We keep getting asked for a ratchet load binder, the tool a flatbed driver uses to tighten the chain over his cargo. He hooks it onto a hand-tight chain, pumps the handle, and lets it off the same way at the far end. It has to take 5/16 Grade 70 chain (8.7 mm bar, 28 mm pitch) and 3/8 Grade 43 (10 mm bar, 31 mm pitch). Rated load is 24 kN, with no yielding at 1.5 times that and no break below 3.5 times. We'll pull every one to twice its rating before it ships, and it must still be right afterwards. It's not for lifting.

Drivers want at least 180 mm of take-up and no more than 640 mm between the two chain seats when it's fully closed. Full load should need no more than 400 N on the handle, which can't reach more than 400 mm from the centre line. Some loads leave only 45 degrees of swing. It must hold tension when he lets go, take up slack quickly by hand, and not come apart when opened right out. Keep it under 5.5 kg, since he carries several. It lives outside in rain, mud and road salt.

Plan on 20,000 a year at a factory cost of $20 or less. We're a drop forge with a small machine shop. We have no swaging machine, and we can't cut steel harder than about 35 HRC.

**Design reasoning**

**What the brief turns into**

There are two load cases. In line, hooks, links, screws and barrel carry 24 kN, 36 kN without yield, 48 kN at proof and 84 kN before breaking. At the handle, I take 400 N at 20 mm from the tip, the worst place a hand can push. The ratchet sees only that torque.

**Design decisions**

1. **Two screws of opposite hand in one turning barrel.** The chain keeps both screws from turning, so one turn draws in 8 mm with a 4 mm pitch. A single screw with a swivel at the other end would need 45 turns for 180 mm instead of 22.5, plus a bearing good for 24 kN.

2. **Tr20x4 thread, greased.** The lead angle is atan(4 / (π × 18)) = 4.0°. At a friction coefficient of 0.10 the friction angle is 5.9°, so the load cannot run the screws out. An 8 mm lead would halve the turns, but at 8.1° it could run back. The 15.5 mm root carries 24,000 / 189 mm² = 127 MPa.

3. **Barrel 254 mm long.** Each half holds 19 mm of thread, 6.5 mm for the screw's tip and stop, and 101.5 mm of travel, so take-up is 203 mm. Fully open, 18.5 mm of thread is still engaged. Flank pressure is then 24,000 / (4.6 turns × 113 mm²) = 46 MPa, which is high for a power screw. It requires grease, and wear at full load must be tested before release. If the flanks don't last, each thread can grow by 11 mm and still leave 181 mm of take-up.

4. **Barrel cut from one thick drawn tube.** Thin tube with its ends closed down would use less steel, but we have no swager. Nuts welded into a thin tube would put two welds in the load path. The 33 mm outside stays as drawn, which saves a turning operation and serves the cost aim. A 24 mm chamber between the threads gives the stop pins room to turn. Beside its cross holes, 335 mm² is left, or 72 MPa at rated load.

5. **Handle reaching 356 mm.** At a friction coefficient of 0.15 the two threads need 2 × 24,000 N × 9 mm × 0.2285 = 99 N·m. With the middle of the hand 50 mm from the tip, that is 323 N. A 300 mm handle would just meet 400 N when greased, with nothing left for ageing grease.

6. **Sixteen-tooth wheel and one rocking pawl.** Teeth 22.5° apart catch well inside a 45° swing. Symmetric teeth let a two-tipped pawl drive either way, so one pawl does the work of two. In its middle position it stands 11.5 mm clear of the wheel, and the barrel spins free. Thread friction holds the barrel on the return stroke, so no holding pawl is needed.

7. **Ball detent in the root of the fork.** A 12 mm ball drops into one of three hollows on the pawl's back. The spring's rate is about 6.3 N/mm, so it presses with 20 to 37 N over the ball's travel. On the return stroke the ball climbs its ramp and pushes the tip into the next gap.

8. **One-piece forged fork, with the wheel pinned.** Two closed cheeks carry the pawl pin from both sides. They also leave no room for a torch at the wheel, and a split handle would add plates and bolts. So the wheel slides on the barrel and two 6 x 14 mm spring pins go in through opposite tooth gaps. At 134 N·m each carries 134 / (2 × 0.0165 m) = 4.1 kN, against about 13 kN in single shear. They end 0.5 mm below the tooth roots.

9. **Stop pins at the screw tips.** A 5 x 22 mm dowel crosses each tip and meets the end of the chamber. It goes in through a cross hole in the barrel, which the ratchet then covers. The threads start at any angle to these holes, so a pin hole can lie up to 1 mm off along the barrel. A 7.5 mm hole allows 1.25 mm, so the threads need no timing.

10. **Closed links, no swivels.** A swivel would let its screw turn with the barrel. A plain ring of 14 mm bar lets the hook swing and tip, yet limits its twist. It also joins two closed forged eyes without a shackle.

11. **Hooks with a 12.7 mm slot.** This takes the 10 mm bar with 2.7 mm to spare, while the next link lies crosswise and cannot follow. The hook thins beside the slot so that it enters between the neighbouring links. At the slot's end the bowl is 35 mm deep. At 28 mm its inner edge would reach an estimated 1180 MPa at proof, above a yield of about 1050 MPa. The deeper section has 662 mm² instead of 528 mm², and its curvature raises the stress by the same factor, so the estimate falls to 1180 × 528 / 662 = 940 MPa.

12. **Weather and mass.** Outside surfaces are painted, and working threads are greased, each through a 6 mm drive-in nipple in the barrel. Spring, ball and nipples are stainless, and the barrel's cross holes let water out. The handle tapers and has 3 mm sunk panels, which save mass and hide the pawl pin's heads.

**Making**

- **Handle, C45:** drop forge, then bore, drill and slot on one mill. Both cheeks are bored in one set-up.
- **Wheel and pawl, 42CrMo4:** forge with teeth, tips and hollows formed; bore or drill, then harden. Since we cannot cut them afterwards, the wheel has 0.3 mm play on the barrel and the pawl 0.3 mm on its pin.
- **Eye screws, 42CrMo4:** one forging serves both hands, which saves a die. It is tempered to 32 HRC, which we can still turn and thread.
- **Hooks, 42CrMo4:** forge with slot and eye, then harden and temper to 38 HRC.
- **Links, 23MnB4:** bend, butt weld in a straight side, then harden and temper the whole ring.
- **Barrel, C45:** saw; step drill for the grease nipples; cut each thread and its half of the chamber in one chucking; cross drill.
- **Pawl pin, 23MnB4:** cold head, and leave soft for riveting.
- **Detent spring, stainless 304:** coil from 1.4 mm wire.
- **Bought:** detent ball, stop dowels, spring pins, grease nipples.

**Assembly**

1. Hang a screw and a hook on each open link. Close and weld it, harden and temper the link alone by induction, and paint.
2. Put spring, ball and pawl into the fork, and rivet the pawl pin.
3. Lay the wheel between the cheeks and push the barrel through.
4. Grease and run in each screw. Slide the ratchet aside and press in the stop pin.
5. Centre the ratchet and drive both wheel pins, then both grease nipples, which the ratchet could not pass.
6. Try both directions, pull to 48 kN, then gauge both hook slots.

**Check against the brief**

- **Chains:** the slot width suits both. Entry between the neighbouring links is to be tested on both pitches.
- **No yield at 36 kN:** to be tested. At the slot's end the hook sees an estimated 705 MPa against a yield of about 1050 MPa.
- **Proof at 48 kN:** to be tested. The same estimate gives 940 MPa, so on paper the hook stays below yield; gauging the slot after each pull shows any set there. Bending in the links and screw eyes must still be worked out, for this load and the other two.
- **Break above 84 kN:** to be tested.
- **Take-up:** met, 203 mm against 180 mm.
- **Closed length:** met, 2 × (164.5 + 67.5 + 57.1) = 578 mm against 640 mm.
- **Hand force:** met when greased, 323 N. Missed when dry: at a friction coefficient of 0.25 it is about 475 N. Even a 400 mm handle would then need 414 N, so the barrel has a grease nipple at each thread, and the user's sheet asks for fresh grease every month. The limit is reached at about 0.20; if a month outdoors takes friction past that, the threads need seals or more frequent greasing. That is to be measured.
- **Handle reach:** met, 356 mm against 400 mm.
- **45° swing:** met, 22.5° a tooth.
- **Holds when let go:** met with greased threads, down to a friction coefficient of 0.10. Creep under road vibration is to be tested.
- **Spins by hand when slack:** met, since both pawl tips are clear in neutral.
- **Screws stay in:** met when the binder is spun or ratcheted open slack. Missed if forced: an estimated 200 N or so on the handle against one stop breaks its pin. The user's sheet says so and forbids forcing, but this stays open. Either the stop must stand 400 N, which takes about twice the pin's section, or the buyer must accept one that breaks when forced; that choice is still to be made.
- **Mass:** met as drawn, 5.29 kg against 5.5 kg. Whether forging tolerance, paint and grease fit in the last 0.21 kg must be worked out.
- **Salt and mud:** to be tested.
- **Cost:** not costed; it must be priced at 20,000 a year against the $20 before release. The as-drawn barrel, the shared screw forging, the stock pins and the lack of swivels serve it.

One production risk remains. The chamber is cut through a 16 mm bore, 127 mm deep from each end, which takes a special damped boring bar that must be proved on the first lot.

design.py (build123d, millimetres) builds the pieces and their assembly, and ends with product, the parts list, where each made piece names the folder of its shop programs. Its other words: bodies: what moves as one, the first standing still; joins: how the copies of a body hold; joints: a tree, each at 0 in the pose drawn; after: joints that move first; holds_by: the pair that keeps a setting, or hand, or load; stops: copies that meet at the end of a range; followers: pushed along until they touch; springs: their two ends; order: each copy with the way it comes from, and how far; show: about six seconds of the product at work; stands: false if it is held, hung or bolted down; mounted: what a wall, door or bench holds; set: formed after fitting; slack: loose by nature, but captive; carries: the load of its use; yearly: how many are made in a year; spec: the ratings, loads, sizes and flows of such a product.

FILE: design.py
"""Ratchet load binder for 5/16 in Grade 70 and 3/8 in Grade 43 chain."""
from math import radians, sqrt, tan

from build123d import *

WORKING_LOAD, HAND_FORCE = 24000, 400  # N
DRAFT, TOOTH_DRAFT, HOOK_DRAFT = 5, 3, 7
DRILL_CONE = 31

# Screw thread: ISO 2904 Tr20x4 7H/7e, greased; lead angle 4 degrees, so that it holds the load by itself
THREAD_D, PITCH, FLANK = 20, 4, 15
ROOT_D, NUT_BORE, NUT_D, GROOVE_FLOOR = 15.5, 16, 20.5, 1.4

# Barrel: one piece, with a right-hand thread in one end, a left-hand one in the other, and a chamber between them
BARREL_L, BARREL_D, CHAMFER = 254, 33, 1
CHAMBER_D, NUT_L, NUT_EDGE = 24, 19, 0.5  # each thread has all the length that the take-up and the stop pins leave
ACCESS_AT, ACCESS_D = 12, 7.5  # cross holes under the cheeks, which let water out, and the stop pins in wherever the thread starts

# Eye screw; NECK and NECK_TAPER count from the eye's centre
EYE_D, EYE_HOLE, NECK, NECK_TAPER, NECK_BLEND = 53, 20, 35.5, 33, 10
SCREW_L, THREAD_TURNS, TIP_EDGE = 164.5, 34, 1.5  # from the eye's centre to the tip

# Stop pin: a hardened dowel pressed across each tip; both its ends meet the chamber's end; forced, it breaks, as on other binders
STOP_D, STOP_L, STOP_AT, STOP_EDGE, STOP_HOLE = 5, 22, 4, 0.5, 4.97
STROKE = BARREL_L / 2 - NUT_L - STOP_AT - STOP_D / 2  # of each screw, from where the tips meet: 203 take-up in all

# Ratchet wheel
TEETH, WHEEL_D, WHEEL_W, TOOTH_TIP, TOOTH_FLANK = 16, 65, 16, 4.6, 8
TOOTH_H, TIP_R, ROOT_R, TOOTH_EDGE = 6, 2, 1.5, 1.2
WHEEL_BORE, HUB_D, HUB_W = 33.3, 45, 19
TOOTH = 360 / TEETH
MESH = 1.5 * TOOTH  # from the handle's line to the gap that the pawl stands in

# Wheel pins: two spring pins in one cross hole, sunk in opposite gaps of the teeth; they take the torque and place the wheel
CROSS_D, CROSS_L, CROSS_WALL, CROSS_SLIT, CROSS_TILT = 6, 14, 1.2, 1, MESH

# Grease nipples: driven into the barrel over the middle of each thread, with a narrow duct into the thread
NIPPLE_D, NIPPLE_SHANK, NIPPLE_HEAD, NIPPLE_HOLE, NIPPLE_DUCT = 6, 5, 9, 5.3, 3
NIPPLE_AT = (BARREL_L - NUT_L) / 2

# Handle; lengths count from the barrel's axis
HANDLE_L, HEAD_R, HANDLE_EDGE = 356, 33, 1.5
FORK_W, FORK_L, BLADE_AT, BLADE_T, GRIP_T, BLADE_BLEND = 36, 80, 134, 14.5, 12, 40
SLOT_W, SLOT_L, SLOT_R, CHEEK_BORE = 20, 73, 1, 33.8
THROAT_R, THROAT_BLEND, GRIP_R = 28, 30, 10  # the blade's taper
PANEL_R, PANEL_END_R, PANEL_DEPTH, PANEL_FILLET = 17, 4.5, 3, 2.5  # sunk sides
POCKET_D, POCKET_L = 12.2, 26

# Pawl: corners (x, y, radius) of one half: crest, outer hollow, shoulder, heel, tip, crotch
PAWL_AT, PAWL_W = 54, 16
PAWL_HALF = [(3, -16.5, 2), (8, -9, 4), (16, -7.5, 10), (34, 6, 4), (31, 21, 2), (21, 10, 12)]
PAWL_NEUTRAL, PAWL_BOSS_D, PAWL_BOSS_W, PAWL_HOLE = (0, -14, 2), 16, 19, 10.3  # middle hollow and hub
PAWL_SET, PAWL_LIFT = 30.8, 9.5  # degrees from neutral into mesh, and back over a tooth

# Pawl pin and detent
PIN_D, PIN_TAIL, PIN_PLAY, PIN_HEAD_D, PIN_SET_D, PIN_HEAD_R = 10, 8, 0.2, 14, 12, 2
PIN_GRIP = FORK_W / 2 - PANEL_DEPTH
BALL_D, BALL_AT = 12, 73.6
SPRING_D, SPRING_WIRE, SPRING_COILS, SPRING_FREE = 11, 1.4, 6, 25
SPRING_TOP = BALL_AT + sqrt(BALL_D ** 2 - (SPRING_D - 2 * SPRING_WIRE) ** 2) / 2
SPRING_SEAT = SLOT_L + POCKET_L + (POCKET_D - SPRING_D) / 2 * tan(radians(DRILL_CONE))

# Link: one bar, closed through both eyes, butt welded in one side, then hardened and tempered all through
LINK_L, LINK_BAR, WELD_D, WELD_L = 77, 14, 16, 5
LINK_W = 50
LINK_R, LINK_LEG = (LINK_W - LINK_BAR) / 2, (LINK_L - LINK_W) / 2

# Grab hook, about the centre of its slot's end, the slot along y
HOOK_SLOT = 12.7  # takes a link of 5/16 in Grade 70 or 3/8 in Grade 43 chain (NACM) edgewise
HOOK_EYE_D, HOOK_HOLE, HOOK_EYE_Y, HOOK_FLARE = 38, 17, 44, 8.5
HOOK_EYE_X = (HOOK_SLOT + HOOK_EYE_D) / 2
HOOK_T, HOOK_EYE_T = 22, 14.5
# Rows: y (in the bowl: degrees), outer edge from the slot's middle, thickness, edge radius
# Shank and bill are thin enough to pass between the two neighbours of the link in the slot
SHANK = [(0, 41.2, 20.5, 6.5), (5, 40, 18.5, 6.5), (11, 37.8, 17, 6.5), (17, 35.5, 16.3, 5.9), (23, 34.8, 15.8, 5.2),
         (28, 36.8, 15.5, 4.7), (33, 40.7, 15, 4.5), (37, 43, 14.7, 4.5), (41, 44.1, HOOK_EYE_T, 4.5),
         (HOOK_EYE_Y, HOOK_EYE_X + HOOK_EYE_D / 2, HOOK_EYE_T, 4.5)]
BILL = [(0, 30, 19, 6.5), (5, 29.2, 17.8, 6.5), (10, 27.4, 16.5, 6.3), (15, 24.2, 15, 5.5), (20, 20, 13.5, 4.4),
        (24, 16.8, 11.3, 3.6), (28, 14.6, 9.2, 3.1), (31, 13.6, 8, 2.9)]
BOWL = [SHANK[0], (30, 43.7, HOOK_T, 5.5), (60, 43.7, HOOK_T, 5.5), (90, 41.2, HOOK_T, 5.5), (120, 37.2, HOOK_T, 5.5),
        (150, 33.1, 21, 6), (180, *BILL[0][1:])]
MARK_ARC, MARK_W, MARK_DEPTH = [(-8, -19), (5, -20), (17, -14.5)], 9, 1  # sunk panel for the size mark

AXIS_Z, RUN_OUT, HANG_PLAY, LINK_SWING = HANDLE_L, 2 * PITCH, 0.15, 2
LINK_TURN, HOOK_TILT = {-1: 82, 1: -97}, {-1: 29, 1: 16}
EYE_X = RUN_OUT + SCREW_L
LINK_DROP = (EYE_HOLE + LINK_L) / 2 - LINK_BAR - HANG_PLAY
HOOK_DROP = LINK_DROP + (HOOK_HOLE + LINK_L) / 2 - LINK_BAR - HANG_PLAY

# Where the groove of each thread begins, from the screw's tip and from the barrel's middle
THREAD_START, NUT_TURNS = SCREW_L - NECK - THREAD_TURNS * PITCH, NUT_L // PITCH + 4
NUT_START = THREAD_START + PITCH / 2 + (BARREL_L / 2 - NUT_L) // PITCH * PITCH


def slope(angle):
    return tan(radians(angle))


def outline(*corners):
    """A face through corners (x, y) or (x, y, radius)."""
    with BuildLine(mode=Mode.PRIVATE) as line:
        FilletPolyline([c[:2] for c in corners], radius=[c[2] if c[2:] else 0 for c in corners], close=True)
    return Face(line.wire())


def tapered_slot(y0, r0, y1, r1):
    """A face round two circles on the y axis."""
    s = (r0 - r1) / (y0 - y1)
    c = sqrt(1 - s * s)
    with BuildLine(mode=Mode.PRIVATE) as line:
        wide = ThreePointArc((r0 * c, y0 - r0 * s), (0, y0 + r0), (-r0 * c, y0 - r0 * s))
        narrow = ThreePointArc((-r1 * c, y1 - r1 * s), (0, y1 - r1), (r1 * c, y1 - r1 * s))
        Line(wide @ 1, narrow @ 0)
        Line(narrow @ 1, wide @ 0)
    return Face(line.wire())


def thread_groove(floor_d, mouth_d, hand, start, turns):
    """The turns of a trapezoidal groove along z, which begins on +x at start."""
    floor = GROOVE_FLOOR / 2
    mouth = floor + abs(mouth_d - floor_d) / 2 * slope(FLANK)
    with BuildPart(mode=Mode.PRIVATE) as turn:
        with BuildLine():
            Helix(PITCH, PITCH, THREAD_D / 2, lefthand=hand < 0)
        with BuildSketch(Plane.XZ):
            add(outline((floor_d / 2, -floor), (mouth_d / 2, -mouth), (mouth_d / 2, mouth), (floor_d / 2, floor)))
        sweep(is_frenet=True)
    return [Pos(0, 0, start + k * PITCH) * turn.part for k in range(turns)]


def across(tilt, height=0):
    """The plane of a cross hole, which runs so many degrees from x toward y."""
    return Plane((0, 0, height), z_dir=Vector(1, 0, 0).rotate(Axis.Z, tilt))


def access_holes():
    return [across(90, -ACCESS_AT), across(90, ACCESS_AT)]


def make_barrel():
    end, r, bore = BARREL_L / 2, BARREL_D / 2, NUT_BORE / 2
    with BuildPart() as barrel:
        with BuildSketch(Plane.XZ):
            add(outline((r, 0), (r, end - CHAMFER), (r - CHAMFER, end), (bore + NUT_EDGE, end), (bore, end - NUT_EDGE),
                        (bore, end - NUT_L), (CHAMBER_D / 2, end - NUT_L), (CHAMBER_D / 2, 0)))
        revolve(axis=Axis.Z)
        mirror(about=Plane.XY)
        for hand, flip in ((-1, 0), (1, 180)):
            for turn in thread_groove(NUT_D, NUT_BORE - 1, hand, NUT_START, NUT_TURNS):
                add(Rot(0, flip, 0) * turn, mode=Mode.SUBTRACT)
        with Locations(*access_holes()):
            Hole(ACCESS_D / 2)
        with Locations(across(-CROSS_TILT)):
            Hole(CROSS_D / 2)
        with Locations(*[across(90, side * NIPPLE_AT).offset(r) for side in (-1, 1)]):
            CounterBoreHole(NIPPLE_DUCT / 2, NIPPLE_D / 2, NIPPLE_HOLE, r)
    return barrel.part


def make_eye_bolt():
    """The eye with a plain shank; the tip is the origin."""
    ring_r, bar_r, r = (EYE_D + EYE_HOLE) / 4, (EYE_D - EYE_HOLE) / 4, THREAD_D / 2
    with BuildPart() as bolt:
        with BuildSketch(Plane.XZ):
            with BuildLine():
                shank = Polyline((bar_r - 1, SCREW_L - ring_r), (0, SCREW_L - ring_r), (0, 0), (r, 0), (r, SCREW_L - NECK_TAPER))
                TangentArc(shank @ 1, shank @ 0, tangent=(0, 1))
            make_face()
        revolve(axis=Axis.Z)
        with Locations(Location((0, 0, SCREW_L), (90, 0, 90))):
            Torus(ring_r, bar_r)
        fillet(bolt.edges().filter_by(GeomType.BSPLINE), NECK_BLEND)
    return bolt.part


def make_eye_screw(hand):
    r = THREAD_D / 2 + CHAMFER
    with BuildPart() as screw:
        add(make_eye_bolt())
        chamfer(screw.edges().sort_by(Axis.Z)[0], TIP_EDGE)
        add(thread_groove(ROOT_D, 2 * r, hand, THREAD_START, THREAD_TURNS), mode=Mode.SUBTRACT)
        with Locations(across(90, STOP_AT)):
            Hole(STOP_HOLE / 2)
    return screw.part


def make_eye_screw_rh():
    return make_eye_screw(1)


def make_eye_screw_lh():
    return make_eye_screw(-1)


def make_wheel_forging():
    tip_r, root_r, flank = WHEEL_D / 2, WHEEL_D / 2 - TOOTH_H, TOOTH_H + 2
    with BuildPart() as wheel:
        with BuildSketch() as teeth:
            Circle(root_r)
            with PolarLocations(tip_r - flank / 2, TEETH):
                Trapezoid(TOOTH_TIP + 2 * flank * slope(TOOTH_FLANK), flank, 90 - TOOTH_FLANK, rotation=-90)
            fillet([v for v in teeth.vertices() if Vector(v).length > tip_r], TIP_R)
            fillet([v for v in teeth.vertices() if Vector(v).length < root_r + 0.1], ROOT_R)
        extrude(amount=WHEEL_W / 2)
        draft(wheel.faces().filter_by(Axis.Z, reverse=True), Plane.XY, TOOTH_DRAFT)
        fillet(wheel.edges().group_by(Axis.Z)[-1], TOOTH_EDGE)
        with BuildSketch(Plane.XY.offset(WHEEL_W / 2)):
            Circle(HUB_D / 2)
        extrude(amount=(HUB_W - WHEEL_W) / 2, taper=45)
        mirror(about=Plane.XY)
    return wheel.part


def make_wheel():
    with BuildPart() as wheel:
        add(make_wheel_forging())
        with Locations((0, 0, HUB_W / 2)):
            CounterSinkHole(WHEEL_BORE / 2, WHEEL_BORE / 2 + CHAMFER, counter_sink_angle=90)
        with Locations(across(90 - CROSS_TILT)):
            Hole(CROSS_D / 2)
    return wheel.part


def make_pawl_forging():
    with BuildPart() as pawl:
        with BuildSketch():
            add(outline(PAWL_NEUTRAL, *PAWL_HALF, *[(-x, y, r) for x, y, r in PAWL_HALF[::-1]]))
        extrude(amount=PAWL_W / 2)
        draft(pawl.faces().filter_by(Axis.Z, reverse=True), Plane.XY, TOOTH_DRAFT)
        fillet(pawl.edges().group_by(Axis.Z)[-1], TOOTH_EDGE)
        with BuildSketch(Plane.XY.offset(PAWL_W / 2)):
            Circle(PAWL_BOSS_D / 2)
        extrude(amount=(PAWL_BOSS_W - PAWL_W) / 2, taper=45)
        mirror(about=Plane.XY)
    return pawl.part


def make_pawl():
    with BuildPart() as pawl:
        add(make_pawl_forging())
        Hole(PAWL_HOLE / 2)
    return pawl.part


def above_handle(sunk=0):
    """All that lies above the handle's upper side, or above the floor of its panel."""
    end = -HANDLE_L - GRIP_R
    with BuildPart(mode=Mode.PRIVATE) as room:
        with BuildSketch(Plane.YZ * Pos(0, -sunk)):
            add(outline((2 * HEAD_R, FORK_W), (end, FORK_W), (end, GRIP_T / 2), (-BLADE_AT, BLADE_T / 2, BLADE_BLEND),
                        (-FORK_L, FORK_W / 2, BLADE_BLEND), (2 * HEAD_R, FORK_W / 2)))
        extrude(amount=2 * HEAD_R, both=True)
    return room.part


def make_handle_forging():
    """The barrel's axis is z, and the blade lies along -y."""
    grip_y = GRIP_R - HANDLE_L
    with BuildPart() as panel:
        with BuildSketch():
            add(tapered_slot(-PAWL_AT, PANEL_R, grip_y, PANEL_END_R))
        extrude(amount=FORK_W)
        draft(panel.faces().filter_by(Axis.Z, reverse=True), Plane.XY, -2 * DRAFT)
        add(above_handle(PANEL_DEPTH), mode=Mode.INTERSECT)
        fillet(panel.edges().filter_by(lambda e: e.bounding_box().max.Z < FORK_W / 2).filter_by(Axis.X, reverse=True), PANEL_FILLET)
    with BuildPart() as handle:
        with BuildSketch() as plan:
            add(tapered_slot(0, THROAT_R, grip_y, GRIP_R))
            Circle(HEAD_R)
            fillet(plan.vertices().filter_by_position(Axis.Y, -HEAD_R, -1), THROAT_BLEND)
        extrude(amount=FORK_W / 2 + 1, taper=DRAFT)
        add(above_handle(), mode=Mode.SUBTRACT)
        fillet(handle.edges().filter_by(lambda e: e.bounding_box().min.Z > 1).filter_by(Axis.X, reverse=True), HANDLE_EDGE)
        add(panel.part, mode=Mode.SUBTRACT)
        mirror(about=Plane.XY)
    return handle.part


def make_handle():
    r, floor = POCKET_D / 2, -SLOT_L - POCKET_L
    with BuildPart() as handle:
        add(make_handle_forging())
        with BuildSketch(Plane.YZ):
            RectangleRounded(2 * SLOT_L, SLOT_W, SLOT_R)
        extrude(amount=2 * HEAD_R, both=True, mode=Mode.SUBTRACT)
        Hole(CHEEK_BORE / 2)
        with Locations((0, -PAWL_AT)):
            CounterBoreHole((PIN_TAIL + PIN_PLAY) / 2, (PIN_D + PIN_PLAY) / 2, 1)
        with BuildSketch():
            add(outline((0, -PAWL_AT), (0, floor - r * slope(DRILL_CONE)), (r, floor), (r, -PAWL_AT)))
        revolve(axis=Axis.Y, mode=Mode.SUBTRACT)
    return handle.part


def make_pawl_pin():
    """A rivet as set, its heads sunk in the panels; its shoulder bears on the second cheek, so that the fork is not pinched."""
    end = FORK_W / 2
    with BuildPart() as pin:
        with BuildSketch(Plane.XZ):
            add(outline((0, end), (0, -end), (PIN_SET_D / 2, -end, PIN_HEAD_R), (PIN_SET_D / 2, -PIN_GRIP), (PIN_TAIL / 2, -PIN_GRIP),
                        (PIN_TAIL / 2, -SLOT_W / 2), (PIN_D / 2, -SLOT_W / 2), (PIN_D / 2, PIN_GRIP), (PIN_HEAD_D / 2, PIN_GRIP),
                        (PIN_HEAD_D / 2, end, PIN_HEAD_R)))
        revolve(axis=Axis.Z)
    return pin.part


def make_spring():
    with BuildPart() as spring:
        with BuildSketch():
            Circle(SPRING_D / 2)
            Circle(SPRING_D / 2 - SPRING_WIRE, mode=Mode.SUBTRACT)
        extrude(amount=SPRING_SEAT - SPRING_TOP)
    return spring.part


def make_ball():
    with BuildPart() as ball:
        Sphere(BALL_D / 2)
    return ball.part


def make_stop_pin():
    with BuildPart() as pin:
        Cylinder(STOP_D / 2, STOP_L)
        chamfer(pin.edges().filter_by(GeomType.CIRCLE), STOP_EDGE)
    return pin.part


def make_wheel_pin():
    with BuildPart() as pin:
        with BuildSketch():
            Circle(CROSS_D / 2)
            Circle(CROSS_D / 2 - CROSS_WALL, mode=Mode.SUBTRACT)
            Rectangle(CROSS_SLIT, CROSS_D, align=(Align.CENTER, Align.MIN), mode=Mode.SUBTRACT)
        extrude(amount=CROSS_L)
    return pin.part


def make_nipple():
    """It points along z, with its collar's underside at the origin."""
    r = NIPPLE_D / 2
    with BuildPart() as nipple:
        with BuildSketch(Plane.XZ):
            add(outline((0, -NIPPLE_SHANK), (r, -NIPPLE_SHANK), (r, 0), (r + 1, 0), (r + 1, 2), (r - 0.5, 3), (r - 0.5, 5),
                        (r + 0.25, 6.5), (r - 1, NIPPLE_HEAD), (0, NIPPLE_HEAD)))
        revolve(axis=Axis.Z)
    return nipple.part


def make_link():
    """It lies along y, with the weld's upset in the side at +x."""
    with BuildPart() as link:
        with BuildSketch(mode=Mode.PRIVATE) as centre_line:
            SlotCenterToCenter(2 * LINK_LEG, 2 * LINK_R, rotation=90)
        with BuildSketch(Plane.XZ * Pos(LINK_R, 0)):
            Circle(LINK_BAR / 2)
        sweep(path=centre_line.wire())
        with BuildSketch(Plane.XY * Pos(LINK_R, 0)):
            with BuildLine():
                upset = ThreePointArc((LINK_BAR / 2, -WELD_L / 2), (WELD_D / 2, 0), (LINK_BAR / 2, WELD_L / 2))
                Polyline(upset @ 1, (0, WELD_L / 2), (0, -WELD_L / 2), upset @ 0)
            make_face()
        revolve(axis=Axis((LINK_R, 0, 0), (0, 1, 0)))
    return link.part


def hook_section(inner, outer, thick, edge):
    """A drafted, rounded section that stands between two points of the hook's outline."""
    way = Vector(outer) - Vector(inner)
    w, h, lean = way.length, thick / 2, thick / 2 * slope(HOOK_DRAFT)
    plane = Plane(Vector(inner), way, way.cross(Vector(0, 0, 1)))
    return plane * outline((0, 0), (lean, -h, edge), (w - lean, -h, edge), (w, 0), (w - lean, h, edge), (lean, h, edge))


def make_hook():
    half, eye = HOOK_SLOT / 2, (HOOK_EYE_X, HOOK_EYE_Y, 0)
    shank = [hook_section((half, y), (x, y), t, r) for y, x, t, r in SHANK]
    bowl = [hook_section(Vector(half, 0).rotate(Axis.Z, -a), Vector(x, 0).rotate(Axis.Z, -a), t, r) for a, x, t, r in BOWL]
    bill = [hook_section((-half, y), (-x, y), t, r) for y, x, t, r in BILL]
    with BuildPart() as hook:
        for sections in (shank, bowl, bill):
            loft(sections)
        for end in (shank[-1], bill[-1]):
            side = split(end, Plane.YZ.offset(end.center().X), mode=Mode.PRIVATE)
            revolve(side.face(), Axis(end.center(), (0, 0, 1)), 180)
        with BuildSketch(Plane.XZ * Pos(HOOK_EYE_X, 0, -HOOK_EYE_Y)):
            Rectangle(HOOK_HOLE / 2 + HOOK_FLARE - 1, HOOK_T, align=(Align.MIN, Align.CENTER))
            with Locations((HOOK_HOLE / 2 + HOOK_FLARE, 0)):
                Circle(HOOK_FLARE, mode=Mode.SUBTRACT)
        revolve(axis=Axis(eye, (0, 0, 1)), mode=Mode.SUBTRACT)
        with BuildSketch(Plane.XY.offset(HOOK_T / 2 - MARK_DEPTH)):
            SlotArc(Edge.make_three_point_arc(*MARK_ARC), MARK_W)
        mark = extrude(amount=2 * MARK_DEPTH, taper=-30, mode=Mode.SUBTRACT)
        mirror(mark, Plane.XY, mode=Mode.SUBTRACT)
    return hook.part


def on_axis(side, x):
    """A place on the barrel's axis, with z pointing out of that end."""
    return Pos(side * x, 0, AXIS_Z) * Rot(0, side * 90, 0)


def hanging(side, drop):
    """A place on the link's centre line, so far under the screw's eye, with x toward the weld's upset."""
    return Pos(side * EYE_X, 0, AXIS_Z) * Rot(0, side * LINK_SWING, 0) * Pos(0, 0, -drop) * Rot(0, 0, LINK_TURN[side])


if __name__ == "__main__":
    ratchet = Pos(0, 0, AXIS_Z) * Plane.YZ.location
    cross = Pos(0, 0, AXIS_Z) * Rot(-CROSS_TILT, 0, 0)
    stop_pin, wheel_pin, link, hook = make_stop_pin(), make_wheel_pin(), make_link(), Pos(-HOOK_EYE_X, -HOOK_EYE_Y) * make_hook()
    assembly = Compound(children=[
        on_axis(-1, RUN_OUT) * make_eye_screw_rh(),  # Eye screw RH-1
        on_axis(1, RUN_OUT) * make_eye_screw_lh(),  # Eye screw LH-1
        *[on_axis(s, RUN_OUT + STOP_AT) * Rot(90, 0, 0) * stop_pin for s in (-1, 1)],  # Stop pin
        on_axis(1, 0) * make_barrel(),  # Barrel-1
        *[Pos(s * NIPPLE_AT, BARREL_D / 2, AXIS_Z) * Rot(-90, 0, 0) * make_nipple() for s in (-1, 1)],  # Grease nipple
        *[cross * Rot(flip, 0, 0) * Pos(0, 0, CHAMBER_D / 2) * wheel_pin for flip in (180, 0)],  # Wheel pin
        ratchet * make_wheel(),  # Ratchet wheel-1
        ratchet * make_handle(),  # Handle-1
        ratchet * Location((0, -PAWL_AT, 0), PAWL_SET) * make_pawl(),  # Pawl-1
        ratchet * Pos(0, -PAWL_AT) * make_pawl_pin(),  # Pawl pin-1
        Pos(0, 0, AXIS_Z - BALL_AT) * make_ball(),  # Detent ball-1
        Pos(0, 0, AXIS_Z - SPRING_SEAT) * make_spring(),  # Detent spring-1
        *[hanging(s, LINK_DROP) * Rot(90, 0, 0) * link for s in (-1, 1)],  # Link
        *[Location(hanging(s, HOOK_DROP).position, (90, 0, HOOK_TILT[s])) * hook for s in (-1, 1)],  # Grab hook
    ])

RED = "#a80f0c paint"
X, Y, Z, CENTRE = [1, 0, 0], [0, 1, 0], [0, 0, 1], [0, 0, AXIS_Z]
ENDS = (("left", -1), ("right", 1))
CLOSED, OPEN = -RUN_OUT / PITCH * 360, (STROKE - RUN_OUT) / PITCH * 360

NEUTRAL, TIGHTEN = -PAWL_SET, -2 * PAWL_SET
CLICKS, SPUN = 4, 13 * 360  # teeth in a stroke of the handle; how far the barrel is spun out by hand
SWING = CLICKS * TOOTH
CROSS = Vector(Z).rotate(Axis.X, -CROSS_TILT)
HANDLE = ["Handle-1", "Pawl pin-1", "Detent spring-1"]


def fit_end(n, side, hand):
    """The open link takes screw and hook, and is closed, welded and hardened. The screw is greased and run in, and gets its pin while the ratchet is slid aside."""
    ratchet_aside = {copy: [-side * FORK_W / 2, 0, 0] for copy in (*HANDLE, "Ratchet wheel-1", "Pawl-1", "Detent ball-1")}
    return [{"group": f"end {n}", "steps": [
                {"put": [f"Eye screw {hand}-1"]},
                {"put": [f"Grab hook-{n}"], "from": [0, 0, -1], "travel": 30},
                {"put": [f"Link-{n}"], "in_place": "opened"}]},
            {"put": [f"@end {n}"], "from": [side, 0, 0], "travel": 124, "lead": -side * PITCH, "at": CENTRE},
            {"put": [f"Stop pin-{n}"], "from": Y, "travel": 50, "aside": ratchet_aside}]


def pull(turned):
    """Handle, pawl and wheel turn the barrel to this angle, while the chain keeps both screws from turning."""
    return {"move": {"barrel": turned, "right screw": -turned}, "seconds": 0.7}


def swing_back(turned):
    """The barrel stands, and the pawl clicks over each tooth."""
    return [{"move": {"handle": (k + share) * TOOTH - turned - SWING, "pawl": TIGHTEN + lift}, "seconds": seconds, "steady": True}
            for k in range(CLICKS) for share, lift, seconds in ((0.4, PAWL_LIFT, 0.06), (1, PAWL_LIFT, 0.08), (1, 0, 0.04))]


product = {
    "name": "Ratchet load binder",
    "yearly": 20000,

    "pieces": {
        "Barrel": {"folder": "barrel", "material": "steel C45", "finish": RED},
        **{f"Eye screw {hand}": {"folder": f"eye_screw_{hand.lower()}", "material": "alloy steel 42CrMo4", "finish": RED} for hand in ("RH", "LH")},
        "Ratchet wheel": {"folder": "wheel", "material": "alloy steel 42CrMo4", "finish": RED},
        "Handle": {"folder": "handle", "material": "steel C45", "finish": RED},
        "Pawl": {"folder": "pawl", "material": "alloy steel 42CrMo4", "finish": RED},
        "Pawl pin": {"folder": "pawl_pin", "material": "bolt steel 23MnB4", "finish": RED, "set": True},
        "Detent spring": {"folder": "spring", "material": "stainless steel 304"},
        "Link": {"folder": "link", "material": "bolt steel 23MnB4", "finish": RED},
        "Grab hook": {"folder": "hook", "material": "alloy steel 42CrMo4", "finish": RED},
        "Detent ball": {"bought": f"BALL {BALL_D}", "material": "stainless steel 420"},
        "Stop pin": {"bought": f"hardened dowel pin ISO 8734 {STOP_D}x{STOP_L}", "material": "bearing steel 100Cr6"},
        "Wheel pin": {"bought": f"spring pin ISO 8752 {CROSS_D}x{CROSS_L}", "material": "spring steel", "finish": "blackened steel"},
        "Grease nipple": {"bought": f"drive-in grease nipple {NIPPLE_D} mm", "material": "stainless steel 304"},
    },
    "bodies": {
        "left screw": ["Eye screw RH-1", "Stop pin-1"], "right screw": ["Eye screw LH-1", "Stop pin-2"],
        "barrel": ["Barrel-1", "Ratchet wheel-1", "Wheel pin-1", "Wheel pin-2", "Grease nipple-1", "Grease nipple-2"], "handle": HANDLE, "pawl": ["Pawl-1"], "ball": ["Detent ball-1"],
        "left link": ["Link-1"], "left hook": ["Grab hook-1"], "right link": ["Link-2"], "right hook": ["Grab hook-2"],
    },
    "joins": [
        *[[f"Wheel pin-{n}", copy, "press"] for n in (1, 2) for copy in ("Ratchet wheel-1", "Barrel-1")],
        ["Stop pin-1", "Eye screw RH-1", "press"], ["Stop pin-2", "Eye screw LH-1", "press"],
        ["Pawl pin-1", "Handle-1", "stake"],
        *[[f"Grease nipple-{n}", "Barrel-1", "press"] for n in (1, 2)],
        # Each link's butt weld joins its own two ends, and so stands in its bending step
    ],
    "joints": [
        # In use both threads run at once, as the chain keeps the screws from turning; each is listed alone, with the other run in
        {"name": "barrel", "type": "screw", "on": "left screw", "moves": "barrel", "at": CENTRE, "axis": X, "pitch": PITCH,
         "range": [CLOSED, OPEN], "after": {"right screw": -CLOSED}},
        {"name": "right screw", "type": "screw", "on": "barrel", "moves": "right screw", "at": CENTRE, "axis": X, "pitch": -PITCH,
         "range": [-OPEN, -CLOSED], "after": {"barrel": CLOSED}},
        # Free both ways in neutral only; with the pawl set, the handle drives the wheel one way and clicks back the other
        {"name": "handle", "type": "hinge", "on": "barrel", "moves": "handle", "at": CENTRE, "axis": X, "after": {"pawl": NEUTRAL}, "holds_by": "hand"},
        {"name": "pawl", "type": "hinge", "on": "handle", "moves": "pawl", "at": [0, 0, AXIS_Z - PAWL_AT], "axis": X,
         "range": [TIGHTEN, 0], "holds_by": ["Detent ball-1", "Pawl-1"]},
        {"name": "ball", "type": "slide", "on": "handle", "moves": "ball", "at": [0, 0, AXIS_Z - BALL_AT], "axis": Z, "range": [-2.2, 0.5]},
        # Links and hooks are rings in rings: besides swinging, they tip sideways and twist
        *[{"name": f"{end} link", "type": "hinge", "on": f"{end} screw", "moves": f"{end} link", "at": hanging(s, 0).position, "axis": Y, "slack": True}
          for end, s in ENDS],
        *[{"name": f"{end} hook", "type": "hinge", "on": f"{end} link", "moves": f"{end} hook", "at": hanging(s, HOOK_DROP).position, "axis": Y, "slack": True}
          for end, s in ENDS],
    ],
    "stops": [
        {"joint": "barrel", "at": OPEN, "between": ["Stop pin-1", "Barrel-1"]},
        {"joint": "right screw", "at": -OPEN, "between": ["Stop pin-2", "Barrel-1"]},
        # The tips meet; a screw that is run in far ahead of the other ends on its thread's run-out instead
        *[{"joint": joint, "at": at, "between": ["Eye screw RH-1", "Eye screw LH-1"]} for joint, at in (("barrel", CLOSED), ("right screw", -CLOSED))],
        *[{"joint": "pawl", "at": at, "between": ["Pawl-1", "Ratchet wheel-1"]} for at in (TIGHTEN, 0)],
    ],
    "followers": [{"joint": "ball", "between": ["Detent ball-1", "Pawl-1"], "toward": 1}],
    "springs": [{"copy": "Detent spring-1", "from": ["handle", [0, 0, AXIS_Z - SPRING_SEAT]], "to": ["ball", [0, 0, AXIS_Z - SPRING_TOP]]}],
    "order": [
        {"put": ["Handle-1"]},
        {"put": ["Detent spring-1"], "from": Z, "travel": 140},
        {"put": ["Detent ball-1"], "from": Z, "travel": 120},
        {"put": ["Pawl-1"], "from": Z, "travel": 110},
        {"put": ["Pawl pin-1"], "from": X, "travel": 45},
        {"put": ["Ratchet wheel-1"], "from": Vector(Z).rotate(Axis.X, MESH), "travel": 75},
        {"put": ["Barrel-1"], "from": X, "travel": 150},
        *fit_end(1, -1, "RH"), *fit_end(2, 1, "LH"),
        {"put": ["Wheel pin-1"], "path": [-21 * CROSS, [0, -40, 0]]},  # the wheel is turned to bring each gap under the press
        {"put": ["Wheel pin-2"], "from": CROSS, "travel": 30},
        *[{"put": [f"Grease nipple-{n}"], "from": Y, "travel": 30} for n in (1, 2)],
        # Every binder is then proof loaded to twice its working load, which is no step here
    ],
    "show": [
        {"move": {"left link": 90 + LINK_SWING, "right link": -90 - LINK_SWING, "pawl": NEUTRAL}, "seconds": 0.8},
        {"move": {"barrel": SPUN, "right screw": -SPUN, "handle": -SPUN}, "seconds": 1.6},
        {"move": {"pawl": TIGHTEN}, "seconds": 0.3},
        pull(SPUN - SWING), *swing_back(SPUN - SWING), pull(SPUN - 2 * SWING), *swing_back(SPUN - 2 * SWING), pull(SPUN - 3 * SWING),
    ],
    "stands": False,
    # Nothing is bolted down: a chain holds each hook, and pulls once links and hooks have swung in line with the barrel
    "carries": [{"on": ["Grab hook-2"], "newtons": WORKING_LOAD, "way": X}],
    "mounted": ["Grab hook-1"],
    "spec": {"grams": 5290, "size": [401, None, 389],
             "loads": [{"on": "Handle-1", "newtons": HAND_FORCE, "way": Y, "at": [0, 0, 2 * GRIP_R]},
                       {"on": "Eye screw LH-1", "newtons": WORKING_LOAD, "way": X, "at": [EYE_X + EYE_HOLE / 2, 0, AXIS_Z]}],
             # The arm drives the barrel through handle, pawl and wheel, and both screws make this travel at once
             "work": [{"drive": "barrel", "by": "arm", "out": "barrel", "travel": STROKE, "newtons": WORKING_LOAD}]},
}
